Hello,

We make drives and servo motors and sell them from a catalogue to machine builders, many of them small shops. We need a low-inertia brushless servo motor with a holding brake and an absolute multi-turn encoder. We expect to sell 3,000 a year.

It should give 8.25 N m at stall, 20.3 N m at peak and 2.6 kW at 4000 rpm from our 460 V drives. Rotor inertia must stay below 0.0005 kg m², and it should turn evenly at a few rpm. A belt may pull on the middle of the shaft end with 820 N at 4000 rpm; the bearings must last 20,000 hours (L10). With power off the brake must hold 9 N m, and 24 V must free it.

It replaces motors on existing machines. The bolt circle is 130 mm for four M8, the pilot 110 j6 and 3 mm high, the shaft 24 j6 by 50 mm, plain. Behind the mounting face there is 280 mm. From the shaft's axis there is 70 mm to the top, the bottom and one side, and 120 mm on the cable side. One fitter must lift it: 10.5 kg at most.

Our cables have MIL-DTL-26482 bayonet plugs: shell 16 for power (4 contacts) and feedback (19), shell 10 for the brake. They should be able to leave towards the shaft or away from it. Users also tie a sensor lead along one side, and push our tag holder on two 4 mm posts, 37 mm apart on top. Either may be pulled with 20 N.

The halls are dry and dusty, up to 40 °C: IP50. Every outer metal part must be earthed.

Works cost should stay near 450 euros. We have machining, grinding, sheet-metal, winding and paint shops, and regular suppliers of castings, forgings, extrusions, pressings, mouldings, rubber, sintered and printed parts, circuit boards and catalogue parts.

Regards,
Product management, motors

The designer's answer:

**What the ratings ask for**

Three loads size the motor: 8.25 N m for as long as the user likes, which is a heat problem; 20.3 N m for moments, which is a grip problem; and 820 N on the shaft, 25 mm in front of the mounting face. At 4000 rpm, 2.6 kW means 6.2 N m.

**A rotor between too heavy and too long**

At the same magnetic shear, torque grows with diameter squared times length, and inertia with the fourth power of diameter. I take a 52 mm rotor, 76.2 mm long. Its shear at stall is 8.25 / (2π × 0.026² × 0.0762) = 25 kPa, moderate for a closed motor on a metal machine.

Core and shaft within it weigh about 0.88 kg with an equivalent radius of 22.2 mm, and the magnets 0.26 kg at about 23.7 mm. That gives 0.00036 kg m²; shaft ends, bearings and brake disc add about 0.00009.
- A 60 mm rotor would be 19 mm shorter, but would reach about 0.00057 and miss the limit.
- A 44 mm rotor would need 106 mm of length and use up all 280 mm behind the face.

The rotor has eight poles in three rings of sintered steel. With twelve teeth, cogging repeats every 15°, so each ring is turned 5° from the next, and a dowel in the shaft sets it. An aramid band 0.4 mm thick holds the magnets. At 4000 rpm each pulls with 0.0108 × 0.0235 × 419² = 45 N, which puts about 6 MPa in the band. The air gap is 0.5 mm.

**Twelve teeth, wound one by one**

A one-piece core needs a winding needle in every slot, and the slot mouths are only 2.5 mm wide. I split the core into twelve stamped tooth stacks, wind each in the open, and push them together by tongue and groove. Each coil has 158 turns of 0.56 mm wire: 39 mm² of copper in a half slot of about 86 mm².

Four parallel coils make a phase. With about 0.93 T in the gap, I estimate 158 × 0.866 × 0.00093 Wb × 1.5 × 4 = 0.76 N m per ampere crest. Stall then takes 11 A and loses about 140 W in hot copper. A ring-shaped board joins the coils, and epoxy over the winding carries heat to the housing.

**A housing that lets go when hot**

A die-cast barrel 127 mm long would need draft: at 1°, 2.2 mm a side to turn away. An extrusion has none and brings its ribs with it. In cast iron the barrel would weigh about 1.5 kg more and take the motor to 10.6 kg, so it is aluminium 6063.

The core is 0.09 mm larger than the 100 mm bore. Aluminium outgrows steel by about 0.0115 mm per 10 K on that diameter, so the squeeze is gone near 100 °C. The teeth are therefore bonded in as well. At peak torque the bond sees 20.3 / (2π × 0.05² × 0.076) = 0.017 MPa.

**Bearings for a belt**

The bearings stand 144.5 mm apart, and the belt pulls 39.5 mm in front of the first. The front one carries 820 × 184 / 144.5 = 1044 N. A 6205, rated 14 kN, lasts about 10,000 hours. A 6305 of 20.6 kN lasts about 32,000, so it goes in front, clamped by a steel cap. A 6203 floats behind against a wave washer. The belt bends the C45 shaft's circlip groove with about 19 MPa, before the notch is counted; even five times that is far below the 250 MPa or so that C45 bears in rotating bending.

**A brake that can be tested alone**

The brake sits behind the rear bearing, under its own housing, where it can be reached without opening the motor. A permanent-magnet brake would have no play, but it releases only within a window of voltage. Springs need only enough.

Six springs of 86 N press a lined disc between two plates. At a mean radius of 28.25 mm and a friction of 0.42 they hold 516 × 0.42 × 2 × 0.02825 = 12.2 N m, and 10.2 if friction falls to 0.35. The air gap is 0.15 mm, set by ground spacers. I estimate that the coil, hot and on 21.6 V, still opens 0.28 mm.

**Castings, because of the 450 euros**

Front and rear shield, brake housing, encoder cover and connector housing are die cast in A380. At 3,000 a year the dies replace five parts milled from solid. Machining is left to fits, joint faces, holes and the brake housing's round skin. Bearing cap, lid and brake plates are laser cut, which needs no tool. Bearings, encoder and sockets are bought.

Four M5 tie bolts pull the shields onto the housing. Peak torque asks for 20.3 / 0.0613 = 331 N of grip at their radius. At about 5 kN each and a friction of 0.15 they give 3 kN.

**Leads out, earth in**

The leads of winding, brake and encoder pass one grommet in the rear shield into the connector housing. The encoder's cable comes forward through notches in the brake; in its plates, their floors keep it 2 mm off the turning disc. The foot's opening and screws are symmetrical, so the housing fits either way round. Power earth ends on a bare milled pad of the rear shield. Outer leads bond the painted rear housings, and serrated washers bite through the lid's paint.

A 6 mm rod along one side takes the sensor lead. It is clamped at the rear only, so that the housing can grow past it. Two studs on top take the tag holder.

**Assembly and service**

1. Wind the teeth, join them, shrink the housing over them and pot.
2. Build rotor and brake separately; gauge and test the brake.
3. Fit the brake, sockets and leads to the rear shield on the bench.
4. Clamp the front bearing, press in the rotor and fit its circlip through the flange's 40 mm bore.
5. Add the stator, side rod and rear shield, and tighten the tie bolts.
6. Release the brake, slide in its hub, close its housing, then set the encoder and close the covers.

The encoder can be reached once four cover screws and the cover's bonding lead are off. With it and the outer leads off, three screws round the brake housing open the way to the brake.

**Check against the brief**

- Stall, peak and rated power: supported by estimate; torque and temperature rise in 40 °C air to be tested. At 4000 rpm the winding gives 0.127 × 1676 × √3 = 369 V crest between phases, of the drive's 650 V.
- Inertia: met, about 0.00045 kg m² of 0.0005.
- Even running: to be tested.
- Bearing life: met for fatigue, about 32,000 hours of 20,000 at the front, the more heavily loaded one. The grease's life at running heat has to be worked out with the supplier.
- Brake: 10.2 N m by calculation at low friction; holding and release to be tested.
- Encoder: met, a bought absolute one that counts 4096 turns.
- Shaft, bolt circle and pilot: met. The shaft end is 24 mm, −0.004 and +0.009, by 50; the holes for M8 are 10 mm, on 130. The pilot is turned to 110.002 ± 0.011 mm, which are the limits of 110 j6, −0.009 and +0.013; a band down to −0.010 would miss them by 0.001 mm. The lathe doesn't surely hold this, so each pilot is gauged, at the cost of a few rejects.
- Room: met. 250 mm behind the face, 63 mm to the top, 59 mm below, about 61 mm to the side, 104 mm on the cable side; the limits are 280, three times 70, and 120.
- Mass: met by estimate, 9.1 kg of 10.5.
- Plugs: met, shells 16, 16 and 10. Cable directions: missed as drawn. The connector housing fits both ways, but turned round, its power socket lies 36 + 11.5 = 47.5 mm along from the earth screw, and the earth lead is only about 27 mm long, so the motor can't be earthed. Before release, the inner leads must be made long enough for both positions; their reach, and the room for their slack, are to be tested. The model still has the short inner leads.
- Sensor lead and tag posts: met; at 20 N the rod sees about 150 MPa at its thread relief, and a post pulled at its tip 20 × 7 / 1.045 = 134 MPa. Their cold-drawn steel yields at about 400.
- IP50 and earthing of every outer part: to be tested.
- Cost: not costed; quotes and shop times must be added up before release. Die casting, the extrusion and laser-cut flat parts serve it.

Trade-offs remain. With the brake on, the shaft still has about 28 minutes of play: 16 in the spline and 12 at the spacers. The brake's gap can't be adjusted for wear, so it is for holding, not for stopping. Above 100 °C the stator relies on its bond, which bears about 8 MPa at 150 °C; its ageing in heat cycles is to be tested.

design.py (build123d, millimetres) builds the pieces and their assembly, and ends with product, the parts list, where each made piece names the folder of its shop programs. Its other words: bodies: what moves as one, the first standing still; joins: how the copies of a body hold; joints: a tree, each at 0 in the pose drawn; after: joints that move first; stops: copies that meet at the end of a range; springs: their two ends; cables: drawn only; order: each copy with the way it comes from, and how far; show: about six seconds of the product at work; stands: false if it is held, hung or bolted down; mounted: what a wall, door or bench holds; part_of: the larger machine; carries: the load of its use; yearly: how many are made in a year; spec: the ratings, loads, sizes and flows of such a product; drives: what moves each axis; tolerances: datums, sizes and fits that matter, by piece. Part 1 of 3:

FILE: design.py
"""Low-inertia brushless servo motor, 130 mm flange, 8.25 N m, with a 24 V holding brake and a multi-turn encoder."""

import functools
import math

from build123d import *


# The motor's own frame: z along the shaft, 0 at the flange face; x toward the sockets; y up.
# Contours of turned faces are lists of (radius, z); a third number rounds that corner.

# Casting and machining
STOCK = 0.6  # on machined faces of die castings
DRAFT_OUT, DRAFT_IN, DRAFT_PIN = 1.5, 3, 2.5
LEAD_IN = 0.6
SPIGOT_PLAY = 0.08
SHIELD_PLAY = 0.01  # the shields' spigots centre the rotor: a transition fit, which the tie bolts draw home
CORD, GLAND_W, GLAND_DEPTH = 1.5, 2.15, 1.1  # O-ring and its groove
O_RINGS = {"Front O-ring": 96.5, "Rear O-ring": 97.5, "Brake housing O-ring": 75.5, "Bearing O-ring": 39.5}
GASKET_T, GASKET_GAP = 1, 0.8  # free and squeezed
PITCH = {3: 0.5, 4: 0.7, 5: 0.8}
CLEAR = {3: 3.4, 4: 4.5, 5: 5.5}
CORED = {4: 3.1, 5: 3.9}  # leads for the tap drills

# Mounting face: IEC 60072 flange FF130, shaft end 24 x 50
FLANGE, FLANGE_T, FLANGE_R = 118, 14, 2
BOLT_CIRCLE, BOLT_HOLE = 130, 10
PILOT_D, PILOT_H = 110.002, 3  # turned to js6, +-0.011, which gives the limits of 110 j6; each pilot is gauged
SHAFT_D, SHAFT_OUT = 24, 50
SHAFT_J6 = [-0.004, 0.009]  # j6 by ISO 286

# Front shield
RECESS_D, RECESS_Z, WEB_T = 94, -4, 4.5
HUB_D, SEAL_SEAT_D = 60, 40  # the seat takes the optional shaft seal, 40 x 7
RIBS, RIB_T, RIB_TOP = 6, 2.5, 0.5
PRY_W, PRY_DEPTH = 4, 2
GUARD_R, GUARD_DEPTH = 39, 6
FRONT_HUB_D, INNER_RIB_END = 74, -16
# The bearing cap clamps the front bearing's outer ring, which stands CAP_NIP proud of its hub
CAP_OD, CAP_ID, CAP_T, CAP_NIP, CAP_SCREW_R, CAP_SCREW_ANGLES, CAP_BOSS_D, SUNK_HEAD = 80, 54, 3, 0.25, 35, (30, 150, 270), 7, 6.8
SPIGOT_H, SPIGOT_BORE = 6, 91
TIE_X, TIE_Y, TIE_L, TIE_CLEAR, TIE_MOUTH_D, TIE_MOUTH = 34, 51, 150, 5.8, 7, 2.5
GRUB_X, GRUB_Z, GRUB_L, GRUB_PROUD = -45, -7, 6, 2
# The pocket in the flange's back: a quarter of its rim, its inner radius and its floor, and the corners' cored holes
FLANGE_POCKET, FLANGE_POCKET_R, FLANGE_POCKET_Z = [(56.5, 32, 1.5), (46.5, 32, 4), (29, 49.5, 4), (29, 56.5, 1.5)], 51.5, -3.5
CORNER_CORES, CORNER_CORE_D = ((53.5, 53.5), (39.8, 54)), 4.6

# Bearings: bore, outside, width, inner ring's outside
FRONT_BEARING, REAR_BEARING = (25, 62, 17, 36.6), (17, 40, 12, 24.4)
FRONT_BEARING_Z, REAR_BEARING_Z = -6, -153  # their front faces
SEAT_FIT = 0.01
SHAFT_CLIP = dict(groove=23.9, slot=1.3, t=1.2, lug=4.4, back=3, hole=2, wide=4, gap=4.2)  # DIN 471 25 x 1.2
HUB_CLIP = dict(groove=14.3, slot=1.1, t=1, lug=3.6, back=2.2, hole=1.7, wide=3.4, gap=3.3)  # DIN 471 15 x 1
WAVE_OD, WAVE_ID, WAVE_T, WAVE_H = 39.6, 33.2, 0.5, 1.9
CREEP_RING_DEPTH = 1.25  # groove of the O-ring that keeps the floating outer ring from creeping round

# Housing
BODY, BAND_H, HOUSING_END = 112, 44, -141
EXTRUDED_BORE, FRONT_BORE, STATOR_D = 98, 99, 100
FIN_R = 0.5
# A quarter of the section, from the side band over the corner ribs to the top
FINS = [(BODY / 2, BAND_H / 2), (50, BAND_H / 2), (48.5, 25.5), (55, 25.5), (55, 30.5), (45, 30.5), (43.5, 32.8), (46.5, 32.8), (46.5, 35),
        (41.5, 35), (39.7, 37.2), (42.5, 37.2), (42.5, 39.2), (37.6, 39.2), (35.8, 41.4), (38.5, 41.4), (38.5, 43.4), (35.5, 43.4), (35.5, 45.6),
        (38.8, 45.6), (38.8, 52.5), (40.5, 52.5), (40.5, BODY / 2), (28.5, BODY / 2), (28.5, 47.5), (25.5, 48.5), (25.5, BODY / 2),
        (16.5, BODY / 2), (16.5, 52), (13.5, 52.5), (13.5, BODY / 2), (9, BODY / 2), (9, 53.5), (6, 53.5), (6, BODY / 2)]
WASHER_ROOM_D, WASHER_ROOM_L = 17.5, 10  # the ribs are cut back for an ISO 7089 M8 washer under each mounting bolt
STUD_X, STUD_Z, BLANKING_Z = -21, (-128, -91), -135.5
STUD_D, STUD_H, STUD_COLLAR_D, STUD_COLLAR_H, STUD_THREAD, STUD_SLOT = 4, 7, 6, 1.2, 6, (1, 1)
ROD_D, ROD_X, ROD_Y, ROD_FRONT, ROD_REAR, ROD_THREAD = 6, -51.5, 36.2, -6.5, -163, 29
ROD_PIN_D, ROD_PIN_L, ROD_HOLE = 5, 9.5, (5.2, 9.5)  # the rod is clamped at the rear only; its front end slides in the flange as the housing grows with heat
ROD_GROOVE = (5, -19.5, -18.4)  # diameter and edges of the groove behind its collar
RELIEF = {3: (2.2, 1.3), 5: (3.7, 1.6)}  # thread reliefs: diameter, width

# Rear shield
SHIELD_END, ACCESS_D = -155, 8.8
# A quarter of its outline: side band, groove, strip, corner lug, top
SHIELD_OUTLINE = [(BODY / 2, BAND_H / 2, 1), (52.8, BAND_H / 2 + 0.5, 0.8), (52.8, 25.5, 0.8), (54.5, 26, 1), (54.5, 30.5), (BODY / 2, 32, 1),
                  (BODY / 2, 52.5, 2), (42, 52.5), (40, BODY / 2, 1.5)]
NECK_D, NECK_END, BRAKE_SEAT_D, BRAKE_Z = 82, -163, 78, -171
PLATE_T, NECK_BORE, NECK_FLOOR = 5, 71, -166.5
MOAT_D, LUG_POCKET = 100, [(42, 24, 1.5), (49.5, 25, 1.5), (49.5, 31, 1.5), (45, 31.5, 2), (28, 47.5, 2), (27.5, 52.5, 1.5)]  # hollows round the neck
REAR_HUB_D, REAR_HUB_END, SHAFT_WAY_D, BOSS_D, BOSS_END = 48, -151, 22, 9, -157
CUP_PILOT_D, CUP_PILOT_H = 30, 2
WAY_R, WAY_L, WAY_W = 29.6, 16, 9  # cable way to brake and encoder, which their plugs pass
# On the far side a milled pad carries the connector housing, and a duct leads from the inside to the window in the pad
FOOT_PAD_X, FOOT_PAD_END, FOOT_PAD_STOCK, FOOT_PAD_DRAFT = 57, -162, 1.2, 2
FOOT_PAD_W, DUCT_W, DUCT_FLOOR = 65, 27, -158
# The pad's back, from top to bottom: rib for two foot screws, the duct's walls, rib for the earth screw, a hollow, and the other foot screws' rib
FOOT_PAD_BACK = [(48.8, 23.5, 1), (28.5, 23.5), (37.5, 12), (36.5, -10), (45, -10, 1), (45, -15.5, 1), (52, -15.5, 1), (52, -24, 1), (48.8, -24, 1)]
FOOT_PAD_ROOM = [(53, 26), (41, 26), (41, -26), (53, -26)]  # the moat is widened for it
EARTH_RIB_CORE, EARTH_RIB_CORE_D, EARTH_RIB_CORE_L = (53, -8), 3.6, 5  # the earth screw's rib is cored from both ends
WINDOW_L, WINDOW_W, WINDOW_Y, WINDOW_DEPTH, GROMMET_WALL, GROMMET_L, EARTH_Y = 24, 11, 7, 19, 1, 14, -11.5
BOND_SCREW, SIDE_SCREW = (17, -146), (-17.5, -149)  # height and z on the near side
SIDE_WALL, WASHER_T = 10.5, {3: 0.5, 4: 0.8}

# Brake housing and encoder cover
DRUM_D, DRUM_STEP, DRUM_REAR_D, DRUM_END, DRUM_BEVEL = 88, -195, 82, -215, 3
SEAM_Z, SEAM_W, SEAM_DEPTH = -173, 1.1, 0.6
DRUM_ROOM_D, DRUM_BORE_END, WALL_FRONT, WALL_REAR, WALL_HOLE = 76, -193, -208.5, -213, 28
DRUM_RELIEF_D, DRUM_RELIEF_END = 77.4, -206  # room for the brake's plates
WALL_WAY_R, WALL_WAY_D = 25.5, 14  # the encoder's plug passes here when the housing comes off
WALL_FUNNEL_D, WALL_FUNNEL_DEPTH = 19, 3.5  # cast into that hole's inner mouth, where the cable comes in aslant
DRUM_SCREW_Z, DRUM_SCREW_ANGLES, DRUM_SPOT_D, DRUM_SPOT, SEAL_RING = -178, (90, 210, 330), 8.5, 0.3, (8, 4.2, 1)
TERMINALS = {"upper": (150, -177), "clip": (150, -191), "rear": (191, -209.5)}  # angle and z
DRUM_POCKETS, DRUM_POCKET_DEPTH = ((168, -179, 5), (164, -189, 3.5)), 1.5  # angle, z and diameter
PAD_W, PAD_R, PAD_Z = 8, 32, -206.5
COVER_D, COVER_PLAY, COVER_END, COVER_ROUND, COVER_WALL = 70, 0.3, -250, 9, 2.8
COVER_SCREW_R, COVER_CLEAR, SCALLOP_W, SCALLOP_Z, LOBE_W = 30, 3.6, 6.6, -228, 11.4
COVER_BLANKING, COVER_DIMPLES, DIMPLE_D, DIMPLE_DEPTH = (207, -228), ((114, -234), (114, -224)), 4, 0.5  # angle and z
PLUG_Z, PLUG_SEAT, PLUG_SPOT_D, PLUG_AF, PLUG_H, PLUG_THREAD, PLUG_WIRE = -232, 33, 17, 14, 14, 7, (3.2, 7)
PLUG_SIZE, PLUG_BOSS = 5, (9, 26, -222)  # thread; the boss's width, inner radius and front end

# Stator: twelve tooth segments, wound one by one and pushed together by tongue and groove
TEETH, SHEETS, SHEET_T, CORE_Z = 12, 152, 0.5, -39
# A bonded shrink fit: the teeth's backs are coated with a heat-curing class H epoxy, and the housing goes on at 160 C. The shrink closes and centres the ring.
# The bond carries heat and torque at all temperatures: 0.02 MPa at 20.3 N m, of 8 that it bears at 150 C. Above 100 C the teeth follow the
# growing housing, so the bond isn't pulled open; at 125 C their joints part by 0.01 mm.
BORE_D, SHRINK_FIT = 53, 0.09
TOOTH_W, SLOT_IN, SLOT_OUT, SLOT_MOUTH = 8, 28.2, 43.5, 2.5
TONGUE_R, TONGUE_W, TONGUE_TIP, TONGUE_H = 47.5, 2.6, 0.8, 0.9
PEG_R, PEG_HOLE, PEG_D, PEG_L = 48, 2.3, 1.8, 4
# Each liner is wrapped right round its coil side and overlaps itself: two layers lie between phases, and the shortest way to iron is 2.5 mm, in resin.
LINER_T, LINER_R, LINER_OVER, LINER_LAP, LINER_GAP, LAP_GAP = 0.25, 0.25, 2.5, 3.5, 0.1, 0.02
SADDLE_H, SADDLE_R, CAP_WALL, CAP_DRAFT = 4.5, 2, 1.5, 1
INNER_WALL, OUTER_WALL, CAP_FOOT = (1.3, 13.4, 8.5), (2.7, 22.4, 11.5), (49.2, 8, 1.2)  # thickness or reach, width, height
OUTER_WALL_FLAT, OUTER_WALL_EDGE, POST_W, BOARD_H = 11.6, 1.5, 4, 14  # the board lies on a post of each rear cap
RING_ID, RING_OD, RING_H = 93.6, 98.4, 2.5
RING_GATE_ANGLE, RING_GATE_D, RING_GATE_STUB = 180 / TEETH, 2.2, 0.1  # the moulding's gate lies on the ring's free face, between two pegs
PIN_Y, PIN_D, PIN_L, PIN_IN, PIN_FIT = 4.5, 1, 9, 4, 0.01  # terminal pins, for a coil's start and finish; a swaged barb holds each until it is potted
WIRE_D, WRAP_D, WRAP_H = 0.6, 2.2, 1.8
BOARD_OD, BOARD_ID, BOARD_T, PIN_HOLE, LEAD_HOLE = 95, 56, 1.6, 1.3, 2
LEAD_R, LEAD_ANGLES = 43.5, (15, 45, 75)  # phases U, V, W on the board
# The thermal switch lies in its sleeve between the end turns of two coils, 3 mm under the board; its sleeved leads rise through a notch, and out of the resin.
SWITCH_D, SWITCH_L, SWITCH_R, SWITCH_H, SWITCH_TILT, SWITCH_ANGLE = 5, 9, 35.5, 8.2, 5, 315
SLEEVE_D, SLEEVE_R, SLEEVE_BEND, SLEEVE_TOP, SWITCH_NOTCH_W = 2.8, 43, 3, 18.5, 4
RESIN_REAR, RESIN_FRONT = 17.5, 12  # beyond the core's ends; at the rear it covers the board and its joints

# Rotor
POLES, RINGS, RING_L, SKEW = 8, 3, 25.4, 5
CORE_AF, CORE_BORE, CORE_FIT, CORE_RIB, CORE_LEAD_IN = 43.2, 30, 0.04, 1, 0.8
# Each ring is shrunk on at 250 C, and a dowel of its own in the shaft sets its skew. The second keyway is for balance.
DOWEL_D, DOWEL_L, DOWEL_PROUD, DOWEL_IN, DOWEL_FIT, CORE_KEYWAY = 3, 8, 1.6, 4, 0.01, (17.2, 3.1, 0.5)
MAGNET_W, MAGNET_T, MAGNET_PLAY, ROTOR_D = 16, 4, 0.2, 52
COLLAR_D, WAIST_D, BRAKE_SHAFT_D, HUB_BORE, STUB_D, SHAFT_END = 32, 22, 16.8, 15, 10, -229
STUB_THREAD = 10.5
KEY_W, KEY_L, KEY_DEPTH, KEYWAY_DEPTH = 5, 10, 3, 2.3  # DIN 6885 A 5 x 5 x 10

# Brake: a unit of its own, closed by three screws through its spacers, gauged and tested, then mounted by three others
CUP_D, CUP_H, CUP_BORE, POLE_IN, POLE_OUT, COIL_DEPTH = 77.8, 21, 24, 21, 29.5, 16
AIR_GAP, ARMATURE_T, CARRIER_T, LINING_T, FIXED_T = 0.15, 4.8, 1.8, 0.9, 3.8
PLATE_D, ARMATURE_BORE, FIXED_BORE, NOTCH_W, CUP_NOTCH_R = 76, 29, 44, 7.6, 27.5
BRAKE_R, BRAKE_SCREW_ANGLES, SPACER_ANGLES, SPRING_R, SPRING_ANGLES = 34.5, (30, 150, 270), (90, 210, 330), 34.2, range(15, 360, 60)
POCKET_D, POCKET_DEPTH, SPRING_D, SPRING_WIRE, SPRING_COILS, SPRING_FREE = 7.4, 14, 7, 1.3, 6.5, 17.7
SPACER_D, SPACER_BORE, SPACER_PLAY, SPACER_PILOT, SPACER_SEAT = 7, 4.2, 0.12, (5.7, 2), (5.8, 2.5)
DISC_D, LINING_ID = 61, 52
CABLE_NOTCH_R = DISC_D / 2 + 2  # the floors of the plates' notches keep the encoder's cable off the turning disc
MODULE, SPLINES, SPLINE_PLAY = 1, 26, 0.03  # with the spacers' play, the braked shaft has 28 minutes of backlash
HUB_L, HUB_NOSE_D, HUB_NOSE_L, HUB_Z = 12, 23, 2.5, -193.5  # its teeth pass through the armature's bore

# Encoder and flexure
ENCODER_D, ENCODER_L, ENCODER_SCREW_R, ENCODER_SHAFT_D, ENCODER_SEAT = 44, 24, 14, 14, -240
ENCODER_PAD_D, ENCODER_PAD_H = 7, 1  # the flexure stands on two pads, free to give both ways
FLEX_T, FLEX_R, FLEX_H, FLEX_OD, FLEX_ID, FLEX_W, FLEX_LEG, FLEX_TIP = 0.3, 1.2, 5, 36, 20, 12, 20.5, 31
FLEX_SCREW_R, FLEX_SLOT = 27, 6
SIGNAL_PLUG, SIGNAL_PLUG_IN, SIGNAL_PLUG_Z = (8, 10, 6), 3, -234

# Connector housing: x across, y toward the flange, z away from the motor
BOX_L, BOX_W, BOX_H, BOX_R = 116, 40, 39, 5
BOX_WALL, BOX_FLOOR, SOCKET_WALL, LID_T = 3.5, 3.5, 5.5, 4
LID_SCREW, LID_BOSS_D, LID_LAND, LID_LOBE = (53, 14), 6.6, 3.2, 5
# Six screws, tightened to 0.4 N m, keep the lid down on its gasket: one in each corner, and one halfway along each long side
LID_BACK_SCREW = (4, -15.5)  # its post stands aside, so that the phase leads pass and the winding's plug can be drawn
# The foot seats metal on metal, and its gasket lies in a recess. The box fits either way round, with its sockets to the front or the rear.
FOOT_SCREW, FOOT_OPENING, FOOT_GASKET_W, FOOT_GASKET_PLAY = (28, 5.5), (43, 14.5), 3, 0.3
SOCKET_H, SOCKET_HOLE_DEPTH = 20, 9.5  # the middle socket's hole goes through a post of the lid
# Inner plugs: length, width and thickness; each sits PLUG_IN deep in its receptacle
MOTOR_PLUG, SMALL_PLUG, PLUG_IN, RECEPTACLE_L, RECEPTACLE_WALL = (14, 15, 6.5), (11, 7, 4.5), 7, 13, 1
# Bayonet sockets on MIL-DTL-26482 flanges: flange, hole pitch, barrel, panel hole
SHELL_16, SHELL_10 = (31, 24.6, 25.4, 26), (23.8, 18.3, 15, 15.6)
SOCKETS = ((-36, SHELL_16), (36, SHELL_16), (0, SHELL_10))  # power, feedback, brake: 9 mm between the coupling rings of their plugs
SOCKET_FLANGE_T, SERRATED = 1.6, (6, 3.2, 0.4)
LUG_T, LUG_REACH, ANGLED_REACH, EARTH_REACH, LUG_BARREL = 0.8, 6, 10.5, 7, 5  # DIN 46234
EARTH_SERRATED, EARTH_SPRING = (8, 4.3, 0.5), (7.6, 4.1, 0.9)  # DIN 6798 A under the earth lug, DIN 127 B under the screw

CORE_L = SHEETS * SHEET_T
CORE_END = CORE_Z - CORE_L
ROTOR_END = CORE_Z - RINGS * RING_L
FRONT_BEARING_END = FRONT_BEARING_Z - FRONT_BEARING[2]
FRONT_HUB_END = FRONT_BEARING_END + CAP_NIP
SHAFT_GROOVE_Z = FRONT_BEARING_Z + SHAFT_CLIP["t"]  # the flank that the circlip bears on: it leaves no end play
CREEP_RING_Z = REAR_BEARING_Z - REAR_BEARING[2] / 2
WAVE_Z = REAR_BEARING_Z - REAR_BEARING[2] - WAVE_H
POLE_Z = BRAKE_Z - CUP_H
DISC_T = CARRIER_T + 2 * LINING_T
ARMATURE_Z = POLE_Z - AIR_GAP - ARMATURE_T  # the rear faces of the brake's plates
FIXED_Z = ARMATURE_Z - DISC_T - FIXED_T
SPACER_L = AIR_GAP + ARMATURE_T + DISC_T
HUB_END = HUB_Z - HUB_L
STUB_Z = HUB_END - 3
KEY_Z = HUB_Z - HUB_L / 2
FLEX_Z = WALL_REAR - FLEX_H - FLEX_T
ENCODER_Z = FLEX_Z - ENCODER_PAD_H
COVER_Z = WALL_REAR - GASKET_GAP
BOX_Z = (HOUSING_END + FOOT_PAD_END) / 2
PIN_X = SLOT_OUT + OUTER_WALL[0] / 2
SOCKET_FACE = BOX_W / 2 - 1.2
LID_TOP = BOX_H + GASKET_GAP + LID_T


def slope(angle):
    return math.tan(math.radians(angle))


def polar(radius, angle):
    return radius * math.cos(math.radians(angle)), radius * math.sin(math.radians(angle))


def turned(points, angle):
    c, s = polar(1, angle)
    return [(x * c - y * s, x * s + y * c) for x, y in points]


def mirrored(quarter):
    """A whole outline from its first quarter, counterclockwise."""
    half = [*quarter, *((-p[0], *p[1:]) for p in reversed(quarter))]
    return [*half, *((p[0], -p[1], *p[2:]) for p in reversed(half))]


def corners(x, y):
    return mirrored([(x, y)])


def seat(point, outward):
    """Where a fastener sits: z points out of the work."""
    return Location(Plane(point, z_dir=outward))


def radial(radius, angle, z):
    """A seat on a round wall; its x points to the flange."""
    return Location(Plane((*polar(radius, angle), z), x_dir=(0, 0, 1), z_dir=(*polar(1, angle), 0)))


def from_rear(x, y, z):
    return Location((x, y, z), (180, 0, 0))


def near_side(y, z):
    """A seat square to the drafted near side of the rear shield; its x points up."""
    x = -BODY / 2 + (HOUSING_END + STOCK - z) * slope(DRAFT_OUT)
    return Location(Plane((x, y, z), x_dir=(0, 1, 0), z_dir=(-1, 0, -slope(DRAFT_OUT))))


def on_cover(angle, z):
    """A seat square to the drafted wall of the encoder cover."""
    radius = COVER_D / 2 - (COVER_Z + STOCK - z) * slope(DRAFT_OUT)
    return seat((*polar(radius, angle), z), (*polar(1, angle), -slope(DRAFT_OUT)))


BOLT_HOLES = [polar(BOLT_CIRCLE / 2, 45 + 90 * k) for k in range(4)]
TIE_HOLES = corners(TIE_X, TIE_Y)
GUARD_HOLES = [(0, GUARD_R), (0, -GUARD_R)]
GRUB_SEAT = seat((GRUB_X, FLANGE / 2, GRUB_Z), (0, 1, 0))
TOP_SEATS = [seat((STUD_X, BODY / 2, z), (0, 1, 0)) for z in (*STUD_Z, BLANKING_Z)]
CAP_HOLES = [polar(CAP_SCREW_R, angle) for angle in CAP_SCREW_ANGLES]
ROD_SEAT = from_rear(ROD_X, ROD_Y, -FLANGE_T)
BOX_PLACE = Location(Plane((FOOT_PAD_X, 0, BOX_Z), x_dir=(0, 1, 0), z_dir=(1, 0, 0)))
EARTH_SEAT = BOX_PLACE * Pos(EARTH_Y, 0, 0)
FOOT_HOLES = corners(*FOOT_SCREW)
PINS = [(PIN_X, PIN_Y), (PIN_X, -PIN_Y)]
RING_PLACES = [Pos(0, 0, CORE_Z - (k + 1) * RING_L) * Rot(0, 0, (k - 1) * SKEW) for k in range(RINGS)]
DOWEL_SEATS = [place * radial(CORE_BORE / 2, 180 / POLES, DOWEL_IN) for place in RING_PLACES]
SWITCH_PLACE = Rot(0, 0, SWITCH_ANGLE)
LID_MIDDLE_HOLES = [(0, LID_SCREW[1]), LID_BACK_SCREW]
LID_HOLES = [*corners(*LID_SCREW), *LID_MIDDLE_HOLES]
BRAKE_HOLES = [polar(BRAKE_R, angle) for angle in BRAKE_SCREW_ANGLES]
SPACER_HOLES = [polar(BRAKE_R, angle) for angle in SPACER_ANGLES]
SPRING_HOLES = [polar(SPRING_R, angle) for angle in SPRING_ANGLES]
DRUM_SEATS = [radial(DRUM_D / 2 - DRUM_SPOT, angle, DRUM_SCREW_Z) for angle in DRUM_SCREW_ANGLES]
CUP_SEATS = [radial(CUP_D / 2, angle, DRUM_SCREW_Z) for angle in DRUM_SCREW_ANGLES]
TERMINAL_SEATS = {name: radial((DRUM_D if z > DRUM_STEP else DRUM_REAR_D) / 2, angle, z) for name, (angle, z) in TERMINALS.items()}
DRUM_POCKET_SEATS = [(radial(DRUM_D / 2, angle, z), d) for angle, z, d in DRUM_POCKETS]
COVER_BLANKING_SEAT, DIMPLE_SEATS = on_cover(*COVER_BLANKING), [on_cover(*place) for place in COVER_DIMPLES]
COVER_HOLES = [polar(COVER_SCREW_R, 45 + 90 * k) for k in range(4)]
ENCODER_HOLES = [(ENCODER_SCREW_R, 0), (-ENCODER_SCREW_R, 0)]
FLEX_HOLES = [(0, FLEX_SCREW_R), (0, -FLEX_SCREW_R)]
PLUG_PLACE = radial(PLUG_SEAT, 270, PLUG_Z)
WIRE_SEAT = seat((0, PLUG_AF / 2, PLUG_H / 3), (0, 1, 0))
SOCKET_HOLES = [(x + dx, SOCKET_H + dz) for x, shell in SOCKETS for dx, dz in corners(shell[1] / 2, shell[1] / 2)]
THREAD_DEPTH = {"cap": 7.6, "grub": 4.8, "top": 6.8, "foot": 5.3, "brake": 10.2, "earth": 8.3, "side": 7, "cup": 6.2, "spacer": 8.8, "terminal": 5.3, "lid": 6.5, "socket": 6.8}

# Turned faces
FRONT_SPIGOT_R, REAR_SPIGOT_R = ((d - SHIELD_PLAY) / 2 for d in (FRONT_BORE, STATOR_D))
BRAKE_SPIGOT_R = (BRAKE_SEAT_D - SPIGOT_PLAY) / 2
FRONT_SEAT_R, REAR_SEAT_R = ((b[1] + SEAT_FIT) / 2 for b in (FRONT_BEARING, REAR_BEARING))
FRONT_SPIGOT_END, REAR_SPIGOT_END = -FLANGE_T - SPIGOT_H, HOUSING_END + SPIGOT_H
FRONT_GLAND_Z, REAR_GLAND_Z, BRAKE_GLAND_Z = -FLANGE_T - 2.6, HOUSING_END + 2.6, NECK_END - 4
PAST_FLANGE, PAST_SHIELD = 85, 79  # radii clear of the corners
FLANGE_FACE = [(SEAL_SEAT_D / 2 - 2, PILOT_H), (PILOT_D / 2 - LEAD_IN, PILOT_H), (PILOT_D / 2, PILOT_H - LEAD_IN), (PILOT_D / 2, 0), (PAST_FLANGE, 0)]
FLANGE_BACK = [(SPIGOT_BORE / 2 - 2, FRONT_SPIGOT_END), (FRONT_SPIGOT_R - LEAD_IN, FRONT_SPIGOT_END), (FRONT_SPIGOT_R, FRONT_SPIGOT_END + LEAD_IN),
               (FRONT_SPIGOT_R, -FLANGE_T), (PAST_FLANGE, -FLANGE_T)]
FRONT_SEAT = [(FRONT_SEAT_R + LEAD_IN, FRONT_HUB_END), (FRONT_SEAT_R, FRONT_HUB_END + LEAD_IN), (FRONT_SEAT_R, FRONT_BEARING_Z),
              (SEAL_SEAT_D / 2, FRONT_BEARING_Z), (SEAL_SEAT_D / 2, PILOT_H + 1)]
HOUSING_BORE = [(STATOR_D / 2 + LEAD_IN, HOUSING_END), (STATOR_D / 2, HOUSING_END + 2 * LEAD_IN), (STATOR_D / 2, CORE_Z), (FRONT_BORE / 2, CORE_Z),
                (FRONT_BORE / 2, -FLANGE_T - 2 * LEAD_IN), (FRONT_BORE / 2 + LEAD_IN, -FLANGE_T)]
SHIELD_FACE = [(SPIGOT_BORE / 2 - 2, REAR_SPIGOT_END), (REAR_SPIGOT_R - LEAD_IN, REAR_SPIGOT_END), (REAR_SPIGOT_R, REAR_SPIGOT_END - LEAD_IN),
               (REAR_SPIGOT_R, HOUSING_END), (PAST_SHIELD, HOUSING_END)]
REAR_SEAT = [(REAR_SEAT_R + LEAD_IN, REAR_HUB_END), (REAR_SEAT_R, REAR_HUB_END - LEAD_IN), (REAR_SEAT_R, WAVE_Z), (SHAFT_WAY_D / 2, WAVE_Z),
             (SHAFT_WAY_D / 2, BRAKE_Z - CUP_PILOT_H - 1)]
CUP_PILOT_R = (CUP_PILOT_D - SPIGOT_PLAY) / 2
SHIELD_NECK = [(SHAFT_WAY_D / 2 - 2, BRAKE_Z - CUP_PILOT_H), (CUP_PILOT_R - LEAD_IN, BRAKE_Z - CUP_PILOT_H), (CUP_PILOT_R, BRAKE_Z - CUP_PILOT_H + LEAD_IN),
               (CUP_PILOT_R, BRAKE_Z), (BRAKE_SPIGOT_R - LEAD_IN, BRAKE_Z), (BRAKE_SPIGOT_R, BRAKE_Z + LEAD_IN), (BRAKE_SPIGOT_R, NECK_END), (NECK_D / 2 + 2, NECK_END)]
DRUM_BORE = [(BRAKE_SEAT_D / 2 + LEAD_IN, NECK_END), (BRAKE_SEAT_D / 2, NECK_END - 2 * LEAD_IN), (BRAKE_SEAT_D / 2, DRUM_BORE_END),
             (DRUM_RELIEF_D / 2, DRUM_BORE_END - 1), (DRUM_RELIEF_D / 2, DRUM_RELIEF_END), (DRUM_ROOM_D / 2 - 1, DRUM_RELIEF_END)]
DRUM_SKIN = [(DRUM_REAR_D / 2 - DRUM_BEVEL, DRUM_END), (DRUM_REAR_D / 2, DRUM_END + DRUM_BEVEL), (DRUM_REAR_D / 2, DRUM_STEP - 1), (DRUM_D / 2 - 1, DRUM_STEP - 1),
             (DRUM_D / 2, DRUM_STEP), (DRUM_D / 2, NECK_END)]
DRUM_RECESS = [((COVER_D + COVER_PLAY) / 2 + LEAD_IN, DRUM_END), ((COVER_D + COVER_PLAY) / 2, DRUM_END + LEAD_IN), ((COVER_D + COVER_PLAY) / 2, WALL_REAR), (WALL_HOLE / 2 - 1, WALL_REAR)]
FRONT_JOURNAL_R, REAR_JOURNAL_R = ((b[0] + SEAT_FIT) / 2 for b in (FRONT_BEARING, REAR_BEARING))
CORE_SEAT_R, HUB_SEAT_R, STUB_R = (CORE_BORE + CORE_FIT) / 2, (HUB_BORE - 0.02) / 2, (STUB_D - 0.01) / 2
SHAFT_FRONT = [(SHAFT_D / 2 - 1, SHAFT_OUT), (SHAFT_D / 2, SHAFT_OUT - 1), (SHAFT_D / 2, 0), (FRONT_JOURNAL_R, -0.5), (FRONT_JOURNAL_R, FRONT_BEARING_END),
               (COLLAR_D / 2 - 0.5, FRONT_BEARING_END), (COLLAR_D / 2, FRONT_BEARING_END - 0.5), (COLLAR_D / 2, CORE_Z)]
SHAFT_REAR = [(STUB_R - 0.5, SHAFT_END), (STUB_R, SHAFT_END + 0.5), (STUB_R, STUB_Z), (HUB_SEAT_R - 0.4, STUB_Z), (HUB_SEAT_R, STUB_Z + 0.4), (HUB_SEAT_R, HUB_Z),
              (BRAKE_SHAFT_D / 2, HUB_Z), (BRAKE_SHAFT_D / 2, WAVE_Z), (REAR_JOURNAL_R, WAVE_Z + 0.6), (REAR_JOURNAL_R, REAR_BEARING_Z),
              (WAIST_D / 2 - 0.5, REAR_BEARING_Z), (WAIST_D / 2, REAR_BEARING_Z + 0.5), (WAIST_D / 2, ROTOR_END - 6), (CORE_SEAT_R - 0.5, ROTOR_END - 2),
              (CORE_SEAT_R, ROTOR_END - 0.5), (CORE_SEAT_R, CORE_Z), (COLLAR_D / 2, CORE_Z)]
CUP_BORE_CUT = [(CUP_PILOT_D / 2 + 0.4, BRAKE_Z), (CUP_PILOT_D / 2, BRAKE_Z - 0.4), (CUP_PILOT_D / 2, BRAKE_Z - CUP_PILOT_H - 0.5),
                (CUP_BORE / 2, BRAKE_Z - CUP_PILOT_H - 0.5), (CUP_BORE / 2, POLE_Z - 1)]


def polygon(points, plane=Plane.XY):
    """A sketch through the points; a third number rounds that corner."""
    with BuildSketch() as flat:
        Polygon(*[p[:2] for p in points], align=None)
        for radius in {p[2] for p in points if len(p) > 2}:
            rounded = [p[:2] for p in points if p[2:] == (radius,)]
            fillet([v for v in flat.vertices() if any(math.dist((v.X, v.Y), p) < 1e-4 for p in rounded)], radius)
    face = flat.sketch.faces()[0]
    return plane * (face if face.normal_at().Z > 0 else -face)


def spin(points, mode=Mode.ADD):
    revolve(polygon(points, Plane.XZ), Axis.Z, mode=mode)


def band(r0, r1, z0, z1, mode=Mode.ADD):
    spin([(r0, z0), (r1, z0), (r1, z1), (r0, z1)], mode)


def face_off(contour, z):
    """Takes away all between a contour and the level z."""
    spin([*contour, (contour[-1][0], z), (contour[0][0], z)], Mode.SUBTRACT)


def bore_out(contour):
    """Takes away all between a contour and the axis."""
    spin([*contour, (0, contour[-1][1]), (0, contour[0][1])], Mode.SUBTRACT)


def gland(radius, z):
    band(radius - GLAND_DEPTH, radius + 0.1, z - GLAND_W / 2, z + GLAND_W / 2, Mode.SUBTRACT)


def drill(seats, d, depth):
    """Plain holes, from just above each seat."""
    with Locations(*seats), Locations((0, 0, 1)):
        Cylinder(d / 2, depth + 1, align=(Align.CENTER, Align.CENTER, Align.MAX), mode=Mode.SUBTRACT)


def blind(seats, d, depth):
    """Blind holes that end in the drill's point."""
    with BuildPart(mode=Mode.PRIVATE) as cutter:
        spin([(0, 0.5), (d / 2, 0.5), (d / 2, -depth), (0, -depth - d / 2 * slope(31))])
    with Locations(*seats):
        add(cutter.part, mode=Mode.SUBTRACT)


def core_depth(size, depth):
    return depth + 1.6 * PITCH[size]


def tap(seats, size, depth):
    """Blind tapped holes: the thread, the tap drill below it, and the drill's point."""
    core, floor = (size - PITCH[size]) / 2, -core_depth(size, depth)
    with BuildPart(mode=Mode.PRIVATE) as cutter:
        spin([(0, 0.5), (size / 2, 0.5), (size / 2, -depth), (core, -depth), (core, floor), (0, floor - core * slope(31))])
    with Locations(*seats):
        add(cutter.part, mode=Mode.SUBTRACT)


def level(points, z):
    return [Location((x, y, z)) for x, y in points]


def rear_level(points, z):
    return [from_rear(x, y, z) for x, y in points]


def cored(seats, d, depth):
    """Tapered holes that the die's pins leave, d across at the mouth."""
    with Locations(*seats):
        Cone(d / 2 - depth * slope(DRAFT_PIN), d / 2, depth, align=(Align.CENTER, Align.CENTER, Align.MAX), mode=Mode.SUBTRACT)


def make_front_shield_casting():
    parting, top, inside = -FLANGE_T - STOCK, PILOT_H + STOCK, RECESS_Z - WEB_T
    spigot_end, hub_end, lean = FRONT_SPIGOT_END - STOCK, FRONT_HUB_END - STOCK, slope(DRAFT_IN)
    recess, room, hub = (top - RECESS_Z) * lean, (inside - spigot_end) * lean, (inside - hub_end) * lean
    with BuildPart() as shield:
        with BuildSketch(Plane.XY.offset(parting)):
            RectangleRounded(FLANGE, FLANGE, FLANGE_R)
            Circle(RECESS_D / 2 + 1, mode=Mode.SUBTRACT)
        extrude(amount=FLANGE_T + 2 * STOCK, taper=DRAFT_OUT)
        # pilot, recess, web, bearing hub and spigot
        spin([(SEAL_SEAT_D / 2 - STOCK, top), (HUB_D / 2, top), (HUB_D / 2 + recess, RECESS_Z, 1), (RECESS_D / 2 - recess, RECESS_Z, 1), (RECESS_D / 2, top),
              (PILOT_D / 2 + STOCK, top), (PILOT_D / 2 + STOCK + 0.2, 0), (FRONT_SPIGOT_R + STOCK + 0.3, parting + 0.5), (FRONT_SPIGOT_R + STOCK, spigot_end),
              (SPIGOT_BORE / 2, spigot_end), (SPIGOT_BORE / 2 - room, inside, 1.5), (FRONT_HUB_D / 2 + hub, inside, 1.5), (FRONT_HUB_D / 2, hub_end),
              (FRONT_SEAT_R - 0.4, hub_end), (FRONT_SEAT_R - 1.1, FRONT_BEARING_Z - STOCK, 0.8), (SEAL_SEAT_D / 2 - STOCK - 0.5, FRONT_BEARING_Z - STOCK)])
        with BuildSketch(Plane.XY.offset(RECESS_Z)):
            with PolarLocations((HUB_D + RECESS_D) / 4, RIBS):
                Rectangle((RECESS_D - HUB_D) / 2 + 4, RIB_T + 0.5)
        extrude(amount=RIB_TOP - RECESS_Z, taper=DRAFT_IN)
        with BuildSketch(Plane.XY.offset(inside)):  # inner ribs, two with a boss
            with PolarLocations((FRONT_HUB_D + SPIGOT_BORE) / 4, RIBS, 30):
                Rectangle((SPIGOT_BORE - FRONT_HUB_D) / 2 + 4, RIB_T + 1.5)
        extrude(amount=INNER_RIB_END - inside, taper=DRAFT_IN)
        with Locations(*rear_level(GUARD_HOLES, inside)):
            Cone(4.2, 3.8, inside - INNER_RIB_END, align=(Align.CENTER, Align.CENTER, Align.MIN))
        with Locations(*rear_level(CAP_HOLES, inside)):  # bosses for the bearing cap's screws
            Cone(CAP_BOSS_D / 2 + hub, CAP_BOSS_D / 2, inside - hub_end, align=(Align.CENTER, Align.CENTER, Align.MIN))
        with BuildSketch(Plane.XY.offset(PILOT_H - PRY_DEPTH)):  # notch to pry a seal out
            with Locations((-(HUB_D + SEAL_SEAT_D) / 4, 0)):
                Rectangle((HUB_D - SEAL_SEAT_D) / 2 + 4, PRY_W)
        extrude(amount=PRY_DEPTH + 1, taper=-2 * DRAFT_IN, mode=Mode.SUBTRACT)
        with BuildSketch(Plane.XY.offset(parting)):
            add(polygon(mirrored(FLANGE_POCKET)))
            Circle(FLANGE_POCKET_R, mode=Mode.SUBTRACT)
        extrude(amount=FLANGE_POCKET_Z - parting, taper=DRAFT_IN, mode=Mode.SUBTRACT)
        cored(rear_level(mirrored(CORNER_CORES), parting), CORNER_CORE_D, FLANGE_POCKET_Z - parting)
        cored(level(BOLT_HOLES, STOCK), BOLT_HOLE - 0.8, FLANGE_T + 2 * STOCK)
        cored(level(TIE_HOLES, STOCK), CORED[5], FLANGE_T + 2 * STOCK)
        cored(level(GUARD_HOLES, RECESS_Z), CORED[4], GUARD_DEPTH)
        cored(rear_level(corners(ROD_X, ROD_Y), parting), CORED[5], ROD_HOLE[1])
    return shield.part


def make_front_shield():
    with BuildPart() as shield:
        add(make_front_shield_casting())
        face_off(FLANGE_FACE, PILOT_H + 2)
        face_off(FLANGE_BACK, FRONT_SPIGOT_END - 2)
        band(0, CAP_OD / 2, FRONT_HUB_END - 2, FRONT_HUB_END, Mode.SUBTRACT)
        bore_out(FRONT_SEAT)
        gland(FRONT_SPIGOT_R, FRONT_GLAND_Z)
        drill(level(BOLT_HOLES, 0), BOLT_HOLE, FLANGE_T)
        drill(level(TIE_HOLES, 0), 5, FLANGE_T)
        drill(level(TIE_HOLES, 0), TIE_MOUTH_D, TIE_MOUTH)
        tap(level(GUARD_HOLES, RECESS_Z), 4, GUARD_DEPTH)
        tap(rear_level(CAP_HOLES, FRONT_HUB_END), 3, THREAD_DEPTH["cap"])
        blind([ROD_SEAT], *ROD_HOLE)
        tap([GRUB_SEAT], 3, THREAD_DEPTH["grub"])
    return shield.part


def make_bearing_cap():
    """z = 0 is the face that the screws' heads are sunk in."""
    with BuildPart() as cap:
        band(CAP_ID / 2, CAP_OD / 2, -CAP_T, 0)
        with Locations(*CAP_HOLES):
            CounterSinkHole(CLEAR[3] / 2, SUNK_HEAD / 2, counter_sink_angle=90)
    return cap.part


def housing_outline():
    return mirrored([(x, y, FIN_R) for x, y in FINS])


def make_housing():
    with BuildPart() as housing:
        extrude(polygon(housing_outline(), Plane.XY.offset(HOUSING_END)), -FLANGE_T - HOUSING_END)
        bore_out(HOUSING_BORE)
        drill(level(TIE_HOLES, -FLANGE_T), TIE_CLEAR, -HOUSING_END)
        drill(level(BOLT_HOLES, -FLANGE_T), WASHER_ROOM_D, WASHER_ROOM_L)
        tap(TOP_SEATS, 3, THREAD_DEPTH["top"])
    return housing.part


def make_duct(grow=0):
    """The room for the leads inside the rear shield, between the neck's bore and the pad."""
    with BuildPart() as duct:
        with BuildSketch(Plane.XY.offset(HOUSING_END)) as mouth:
            with Locations((NECK_BORE / 2 - 8, WINDOW_Y)):
                Rectangle(BODY / 2, DUCT_W + 2 * grow, align=(Align.MIN, Align.CENTER))
            Circle(SPIGOT_BORE / 2 - 1.4 + grow, mode=Mode.INTERSECT)
            fillet(mouth.vertices().sort_by(Axis.X)[-2:], 3)
        extrude(amount=DUCT_FLOOR - HOUSING_END - grow, taper=FOOT_PAD_DRAFT)
        with PolarLocations(0, 1, BRAKE_SCREW_ANGLES[0]), Locations((0, 0, BOSS_END)):
            Box(BODY, BOSS_D + 2, NECK_BORE, align=(Align.MIN, Align.CENTER, Align.MAX), mode=Mode.SUBTRACT)
    return duct.part


def make_window_core():
    """What the die's slide leaves of the window."""
    with BuildPart() as window:
        with BuildSketch(Plane(BOX_PLACE).offset(FOOT_PAD_STOCK)):
            with Locations((WINDOW_Y, 0)):
                SlotOverall(WINDOW_L - STOCK, WINDOW_W - STOCK)
        extrude(amount=-WINDOW_DEPTH - FOOT_PAD_STOCK, taper=DRAFT_PIN)
    return window.part


def make_rear_shield_casting():
    parting, moat, end = HOUSING_END + STOCK, HOUSING_END - PLATE_T, BRAKE_Z - STOCK
    spigot_end, pilot_end = REAR_SPIGOT_END + STOCK, BRAKE_Z - CUP_PILOT_H - STOCK
    with BuildPart() as shield:
        extrude(polygon(mirrored(SHIELD_OUTLINE), Plane.XY.offset(parting)), SHIELD_END - parting, taper=DRAFT_OUT)
        extrude(polygon(mirrored(LUG_POCKET), Plane.XY.offset(moat)), SHIELD_END - moat, taper=-DRAFT_IN, mode=Mode.SUBTRACT)
        bore_out([(MOAT_D / 2, SHIELD_END), (MOAT_D / 2 - 0.5, moat)])
        extrude(polygon(FOOT_PAD_ROOM, Plane.XY.offset(moat)), SHIELD_END - moat, mode=Mode.SUBTRACT)
        front, back, edge = FOOT_PAD_X + FOOT_PAD_STOCK, FOOT_PAD_BACK[0][0], FOOT_PAD_W / 2
        pad = [(back, -edge, 1.5), (front, -edge, 1.5), (front, edge, 1.5), (back, edge, 1.5), *FOOT_PAD_BACK]
        extrude(polygon(pad, Plane.XY.offset(parting)), FOOT_PAD_END - parting, taper=FOOT_PAD_DRAFT)
        bore_out([(SPIGOT_BORE / 2 + 1, moat), (SPIGOT_BORE / 2 + 1, parting)])
        # spigot, plate, neck, floor and bearing hub
        spin([(REAR_SPIGOT_R + STOCK, spigot_end), (REAR_SPIGOT_R + STOCK + 0.3, parting - 0.5), (SPIGOT_BORE / 2 + 2, moat), (NECK_D / 2 + 0.5, moat, 1), (NECK_D / 2, NECK_END - STOCK),
              (BRAKE_SPIGOT_R + STOCK + 0.3, NECK_END - STOCK), (BRAKE_SPIGOT_R + STOCK, end), (CUP_PILOT_R + STOCK + 0.2, end, 0.8), (CUP_PILOT_R + STOCK, pilot_end),
              (SHAFT_WAY_D / 2 - STOCK, pilot_end), (SHAFT_WAY_D / 2 - STOCK - 0.5, WAVE_Z + STOCK), (REAR_SEAT_R - 1.1, WAVE_Z + STOCK, 0.8), (REAR_SEAT_R - 0.4, REAR_HUB_END),
              (REAR_HUB_D / 2, REAR_HUB_END), (REAR_HUB_D / 2 + 0.7, NECK_FLOOR, 1), (NECK_BORE / 2 - 0.9, NECK_FLOOR, 0.5), (NECK_BORE / 2, HOUSING_END),
              (SPIGOT_BORE / 2 - 0.4, HOUSING_END, 0.8), (SPIGOT_BORE / 2, spigot_end)])
        with BuildSketch(Plane.XY.offset(NECK_FLOOR)):  # ribs that take the brake's screws
            with PolarLocations((REAR_HUB_D + NECK_BORE) / 4, len(BRAKE_HOLES), BRAKE_SCREW_ANGLES[0]):
                Rectangle((NECK_BORE - REAR_HUB_D) / 2 + 3, BOSS_D)
        extrude(amount=BOSS_END - NECK_FLOOR, taper=DRAFT_IN)
        add([make_duct(), make_window_core()], mode=Mode.SUBTRACT)
        cored([EARTH_SEAT * Pos(0, 0, FOOT_PAD_STOCK)], CORED[4], THREAD_DEPTH["earth"])
        cored([Pos(*EARTH_RIB_CORE, parting), from_rear(EARTH_RIB_CORE[0] - 2, EARTH_RIB_CORE[1], FOOT_PAD_END)], EARTH_RIB_CORE_D, EARTH_RIB_CORE_L)
        cored(rear_level(BOLT_HOLES, SHIELD_END), ACCESS_D, parting - SHIELD_END)  # a key reaches the mounting bolts through the lugs
        cored(rear_level([*TIE_HOLES, (ROD_X, ROD_Y)], SHIELD_END), CLEAR[5] - 0.4, parting - SHIELD_END)
        cored(rear_level(corners(ROD_X, ROD_Y), SHIELD_END), CLEAR[5] - 0.4, moat - SHIELD_END + 1)
    return shield.part


def make_rear_shield():
    with BuildPart() as shield:
        add(make_rear_shield_casting())
        face_off([(REAR_SPIGOT_R, HOUSING_END), (PAST_SHIELD, HOUSING_END)], REAR_SPIGOT_END + 2)
        face_off(SHIELD_FACE[:3], REAR_SPIGOT_END + 2)
        face_off(SHIELD_NECK, BRAKE_Z - CUP_PILOT_H - 2)
        bore_out(REAR_SEAT)
        gland(REAR_SPIGOT_R, REAR_GLAND_Z)
        gland(BRAKE_SPIGOT_R, BRAKE_GLAND_Z)
        drill(level([*TIE_HOLES, (ROD_X, ROD_Y)], HOUSING_END), CLEAR[5], HOUSING_END - SHIELD_END)
        band(0, REAR_SEAT_R + CREEP_RING_DEPTH, CREEP_RING_Z - GLAND_W / 2, CREEP_RING_Z + GLAND_W / 2, Mode.SUBTRACT)
        with BuildSketch(Plane.XY.offset(BRAKE_Z)):
            with Locations((WAY_R, 0)):
                SlotOverall(WAY_L, WAY_W, rotation=90)
        extrude(amount=NECK_FLOOR + 1.5 - BRAKE_Z, mode=Mode.SUBTRACT)
        split(bisect_by=Plane(BOX_PLACE), keep=Keep.BOTTOM)
        with BuildSketch(Plane(BOX_PLACE)):
            with Locations((WINDOW_Y, 0)):
                SlotOverall(WINDOW_L, WINDOW_W)
        extrude(amount=-WINDOW_DEPTH, mode=Mode.SUBTRACT)
        tap([BOX_PLACE * place for place in level(FOOT_HOLES, 0)], 3, THREAD_DEPTH["foot"])
        tap(rear_level(BRAKE_HOLES, BRAKE_Z), 4, THREAD_DEPTH["brake"])
        tap([EARTH_SEAT], 4, THREAD_DEPTH["earth"])
        tap([near_side(*BOND_SCREW)], 4, THREAD_DEPTH["side"])
        drill([near_side(*SIDE_SCREW)], 4, SIDE_WALL)
    return shield.part

def make_brake_housing_casting():
    front, end = NECK_END + STOCK, DRUM_END - STOCK
    with BuildPart() as drum:
        spin([(BRAKE_SEAT_D / 2 - 0.35, front), (DRUM_D / 2 + 1, front), (DRUM_D / 2 + 0.4, DRUM_STEP - 1.5), (DRUM_REAR_D / 2 + 0.8, DRUM_STEP - 1.5, 0.8),
              (DRUM_REAR_D / 2 + 0.4, DRUM_END + DRUM_BEVEL - 0.3), (DRUM_REAR_D / 2 - DRUM_BEVEL + 0.1, end), (COVER_D / 2 - 0.3, end), (COVER_D / 2 - 0.5, WALL_REAR - STOCK, 0.8),
              (WALL_HOLE / 2, WALL_REAR - STOCK), (WALL_HOLE / 2 + 0.4, WALL_FRONT), (DRUM_ROOM_D / 2 - 0.4, WALL_FRONT, 0.8)])
        with BuildSketch(Plane.XY.offset(WALL_FRONT)):  # pad behind the rear terminal
            with PolarLocations((PAD_R + DRUM_ROOM_D / 2 + 2) / 2, 1, TERMINALS["rear"][0]):
                Rectangle(DRUM_ROOM_D / 2 + 2 - PAD_R, PAD_W)
        extrude(amount=PAD_Z - WALL_FRONT, taper=DRAFT_IN)
        with Locations((WALL_WAY_R, 0, WALL_FRONT)):
            Cone(WALL_WAY_D / 2 - STOCK, WALL_FUNNEL_D / 2, WALL_FUNNEL_DEPTH, align=(Align.CENTER, Align.CENTER, Align.MAX), mode=Mode.SUBTRACT)
    return drum.part


def make_brake_housing():
    with BuildPart() as drum:
        add(make_brake_housing_casting())
        band(0, DRUM_D, NECK_END, NECK_END + 1, Mode.SUBTRACT)
        spin([(0, DRUM_END), *DRUM_SKIN, (DRUM_D, NECK_END), (DRUM_D, DRUM_END - 1), (0, DRUM_END - 1)], Mode.SUBTRACT)
        bore_out(DRUM_BORE[:-1])
        bore_out(DRUM_RECESS[:3])
        band(DRUM_D / 2 - SEAM_DEPTH, DRUM_D, SEAM_Z - SEAM_W / 2, SEAM_Z + SEAM_W / 2, Mode.SUBTRACT)
        drill(rear_level([*COVER_HOLES, *FLEX_HOLES], WALL_REAR), 3, WALL_FRONT - WALL_REAR)
        drill([from_rear(WALL_WAY_R, 0, WALL_REAR)], WALL_WAY_D, WALL_FRONT - WALL_REAR)
        drill(DRUM_SEATS, DRUM_SPOT_D, 0)
        drill(DRUM_SEATS, CLEAR[4], 6)
        drill([TERMINAL_SEATS["upper"], TERMINAL_SEATS["clip"]], 3, 6.5)
        tap([TERMINAL_SEATS["rear"]], 3, THREAD_DEPTH["terminal"])
        for place, d in DRUM_POCKET_SEATS:
            blind([place], d, DRUM_POCKET_DEPTH)
    return drum.part


def make_cover_room():
    rim, floor = COVER_Z + STOCK, COVER_END + COVER_WALL
    boss_w, boss_r, boss_z = PLUG_BOSS
    with BuildPart() as room:
        spin([(0, rim), (COVER_D / 2 - COVER_WALL, rim), (COVER_D / 2 - COVER_WALL - (rim - floor) * slope(DRAFT_OUT), floor, COVER_ROUND - COVER_WALL), (0, floor)])
        with BuildSketch(Plane.XY.offset(rim)):  # lobes round the screws
            with PolarLocations(COVER_SCREW_R + 5, len(COVER_HOLES), 45):
                SlotCenterToCenter(10, LOBE_W)
        extrude(amount=COVER_END - rim, taper=-DRAFT_OUT, mode=Mode.SUBTRACT)
        with BuildSketch(Plane.XY.offset(boss_z)):  # boss for the plug
            with Locations((0, -boss_r - 5)):
                RectangleRounded(boss_w, 10, 2)
        extrude(amount=COVER_END - boss_z, taper=-DRAFT_OUT, mode=Mode.SUBTRACT)
    return room.part


def make_encoder_cover_casting():
    rim = COVER_Z + STOCK
    with BuildPart() as cover:
        spin([(0, rim), (COVER_D / 2, rim), (COVER_D / 2 - (rim - COVER_END) * slope(DRAFT_OUT), COVER_END, COVER_ROUND), (0, COVER_END)])
        add(make_cover_room(), mode=Mode.SUBTRACT)
        with BuildSketch(Plane.XY.offset(SCALLOP_Z)):  # scallops for the screw heads
            with PolarLocations(COVER_SCREW_R + 5, len(COVER_HOLES), 45):
                SlotCenterToCenter(10, SCALLOP_W)
        extrude(amount=COVER_END - SCALLOP_Z, taper=-DRAFT_OUT, mode=Mode.SUBTRACT)
        cored(level(COVER_HOLES, rim), COVER_CLEAR - 0.2, rim - SCALLOP_Z)
    return cover.part


def make_encoder_cover():
    with BuildPart() as cover:
        add(make_encoder_cover_casting())
        band(0, COVER_D, COVER_Z, COVER_Z + 1, Mode.SUBTRACT)
        drill(level(COVER_HOLES, COVER_Z), COVER_CLEAR, COVER_Z - SCALLOP_Z)
        drill([PLUG_PLACE * Pos(0, 0, 2)], PLUG_SPOT_D, 2)
        drill([PLUG_PLACE], PLUG_SIZE, PLUG_SEAT - PLUG_BOSS[1] + 2)
        drill([COVER_BLANKING_SEAT], 3, COVER_WALL + 1)
        blind(DIMPLE_SEATS, DIMPLE_D, DIMPLE_DEPTH)
    return cover.part


def make_cover_gasket():
    inner = COVER_D / 2 - 3.2
    with BuildPart() as gasket:
        with BuildSketch() as flat:
            Circle(COVER_D / 2)
            Circle(inner, mode=Mode.SUBTRACT)
            with Locations(*COVER_HOLES):
                Circle(COVER_D / 2 - COVER_SCREW_R - 0.1)
            fillet(flat.vertices().filter_by(lambda v: min(math.dist((v.X, v.Y), hole) for hole in COVER_HOLES) < 5 and abs(math.hypot(v.X, v.Y) - inner) < 1e-3), 1)
            with Locations(*COVER_HOLES):
                Circle(CLEAR[3] / 2, mode=Mode.SUBTRACT)
        extrude(amount=GASKET_T)
    return gasket.part


def make_box_room():
    top = BOX_H + STOCK
    with BuildPart() as room:
        front, back, side = SOCKET_FACE - SOCKET_WALL + 0.5, BOX_WALL - BOX_W / 2, BOX_L / 2 - BOX_WALL
        extrude(polygon([(side, back), (side, front), (-side, front), (-side, back)], Plane.XY.offset(top)), BOX_FLOOR - top, taper=DRAFT_OUT)
        fillet(room.edges().group_by(Axis.Z)[0], 0.8)
        with BuildSketch(Plane.XY.offset(top)):  # posts for the lid screws
            with Locations(*corners(LID_SCREW[0] + 2, LID_SCREW[1] + 2)):
                RectangleRounded(LID_BOSS_D + 4, LID_BOSS_D + 4, LID_BOSS_D / 2)
            with Locations(*[(x, y + math.copysign(2, y)) for x, y in LID_MIDDLE_HOLES]):
                SlotCenterToCenter(4, LID_BOSS_D, rotation=90)
        extrude(amount=-top, taper=-DRAFT_OUT, mode=Mode.SUBTRACT)
    return room.part


def make_connector_housing_casting():
    with BuildPart() as box:
        with BuildSketch(Plane.XY.offset(BOX_H + STOCK)):
            RectangleRounded(BOX_L, BOX_W, BOX_R)
        extrude(amount=-BOX_H - 2 * STOCK, taper=1)
        add(make_box_room(), mode=Mode.SUBTRACT)
    return box.part


def make_connector_housing():
    with BuildPart() as box:
        add(make_connector_housing_casting())
        split(bisect_by=Plane.XY, keep=Keep.TOP)
        split(bisect_by=Plane.XY.offset(BOX_H), keep=Keep.BOTTOM)
        split(bisect_by=Plane.XZ.offset(-SOCKET_FACE), keep=Keep.TOP)
        with BuildSketch():
            SlotOverall(*FOOT_OPENING)
            with Locations(*FOOT_HOLES):
                Circle(CLEAR[3] / 2)
        extrude(amount=BOX_FLOOR, mode=Mode.SUBTRACT)
        with BuildSketch():
            SlotOverall(*(size + 2 * (FOOT_GASKET_W + FOOT_GASKET_PLAY) for size in FOOT_OPENING))
        extrude(amount=GASKET_GAP, mode=Mode.SUBTRACT)
        tap(level(LID_HOLES, BOX_H), 3, THREAD_DEPTH["lid"])
        for x, shell in SOCKETS:
            drill([seat((x, SOCKET_FACE, SOCKET_H), (0, 1, 0))], shell[3], SOCKET_HOLE_DEPTH)
        tap([seat((x, SOCKET_FACE, z), (0, 1, 0)) for x, z in SOCKET_HOLES], 3, THREAD_DEPTH["socket"])
    return box.part


def lid_outline():
    return [(BOX_L / 2, -BOX_W / 2, BOX_R), (BOX_L / 2, SOCKET_FACE, BOX_R), (-BOX_L / 2, SOCKET_FACE, BOX_R), (-BOX_L / 2, -BOX_W / 2, BOX_R)]


def lid_opening():
    x, y, post_x, post_y = BOX_L / 2 - LID_LAND, BOX_W / 2 - LID_LAND, LID_SCREW[0] - LID_LOBE, LID_SCREW[1] - LID_LOBE
    front = SOCKET_FACE - LID_LAND
    right = [(post_x, -y, 1), (post_x, -post_y, 3), (x, -post_y, 1), (x, post_y, 1), (post_x, post_y, 3), (post_x, front, 1)]
    front_lobe, back_lobe = ([(u + side, land, 1), (u + side, v - side, 3), (u - side, v - side, 3), (u - side, land, 1)]
                             for (u, v), land, side in zip(LID_MIDDLE_HOLES, (front, -y), (LID_LOBE, -LID_LOBE)))
    return [*right, *front_lobe, *((-p[0], *p[1:]) for p in reversed(right)), *back_lobe]


def make_connector_lid():
    with BuildPart() as lid:
        extrude(polygon(lid_outline()), LID_T)
        drill(level(LID_HOLES, LID_T), CLEAR[3], LID_T)
    return lid.part


def make_lid_gasket():
    with BuildPart() as gasket:
        extrude(polygon(lid_outline()), GASKET_T)
        extrude(polygon(lid_opening()), GASKET_T, mode=Mode.SUBTRACT)
        drill(level(LID_HOLES, GASKET_T), CLEAR[3], GASKET_T)
    return gasket.part


def make_foot_gasket():
    with BuildPart() as gasket:
        with BuildSketch():
            SlotOverall(*(size + 2 * FOOT_GASKET_W for size in FOOT_OPENING))
            SlotOverall(*FOOT_OPENING, mode=Mode.SUBTRACT)
        extrude(amount=GASKET_T)
    return gasket.part


def thread_end(size, length, tip, way):
    """Contour of a threaded end from its tip: chamfer, thread and the relief at the shoulder. way: +1 if the piece lies toward +z."""
    relief_d, relief_w = RELIEF[size]
    bevel, shoulder = 0.65 * PITCH[size], tip + way * length
    return [(size / 2 - bevel, tip), (size / 2, tip + way * bevel), (size / 2, shoulder - way * relief_w), (relief_d / 2, shoulder - way * relief_w), (relief_d / 2, shoulder)]


def rod_pin():
    """Contour of the side rod's front end, from its tip to its shoulder."""
    r = ROD_PIN_D / 2
    return [(r - LEAD_IN, ROD_FRONT), (r, ROD_FRONT - LEAD_IN), (r, ROD_FRONT - ROD_PIN_L)]
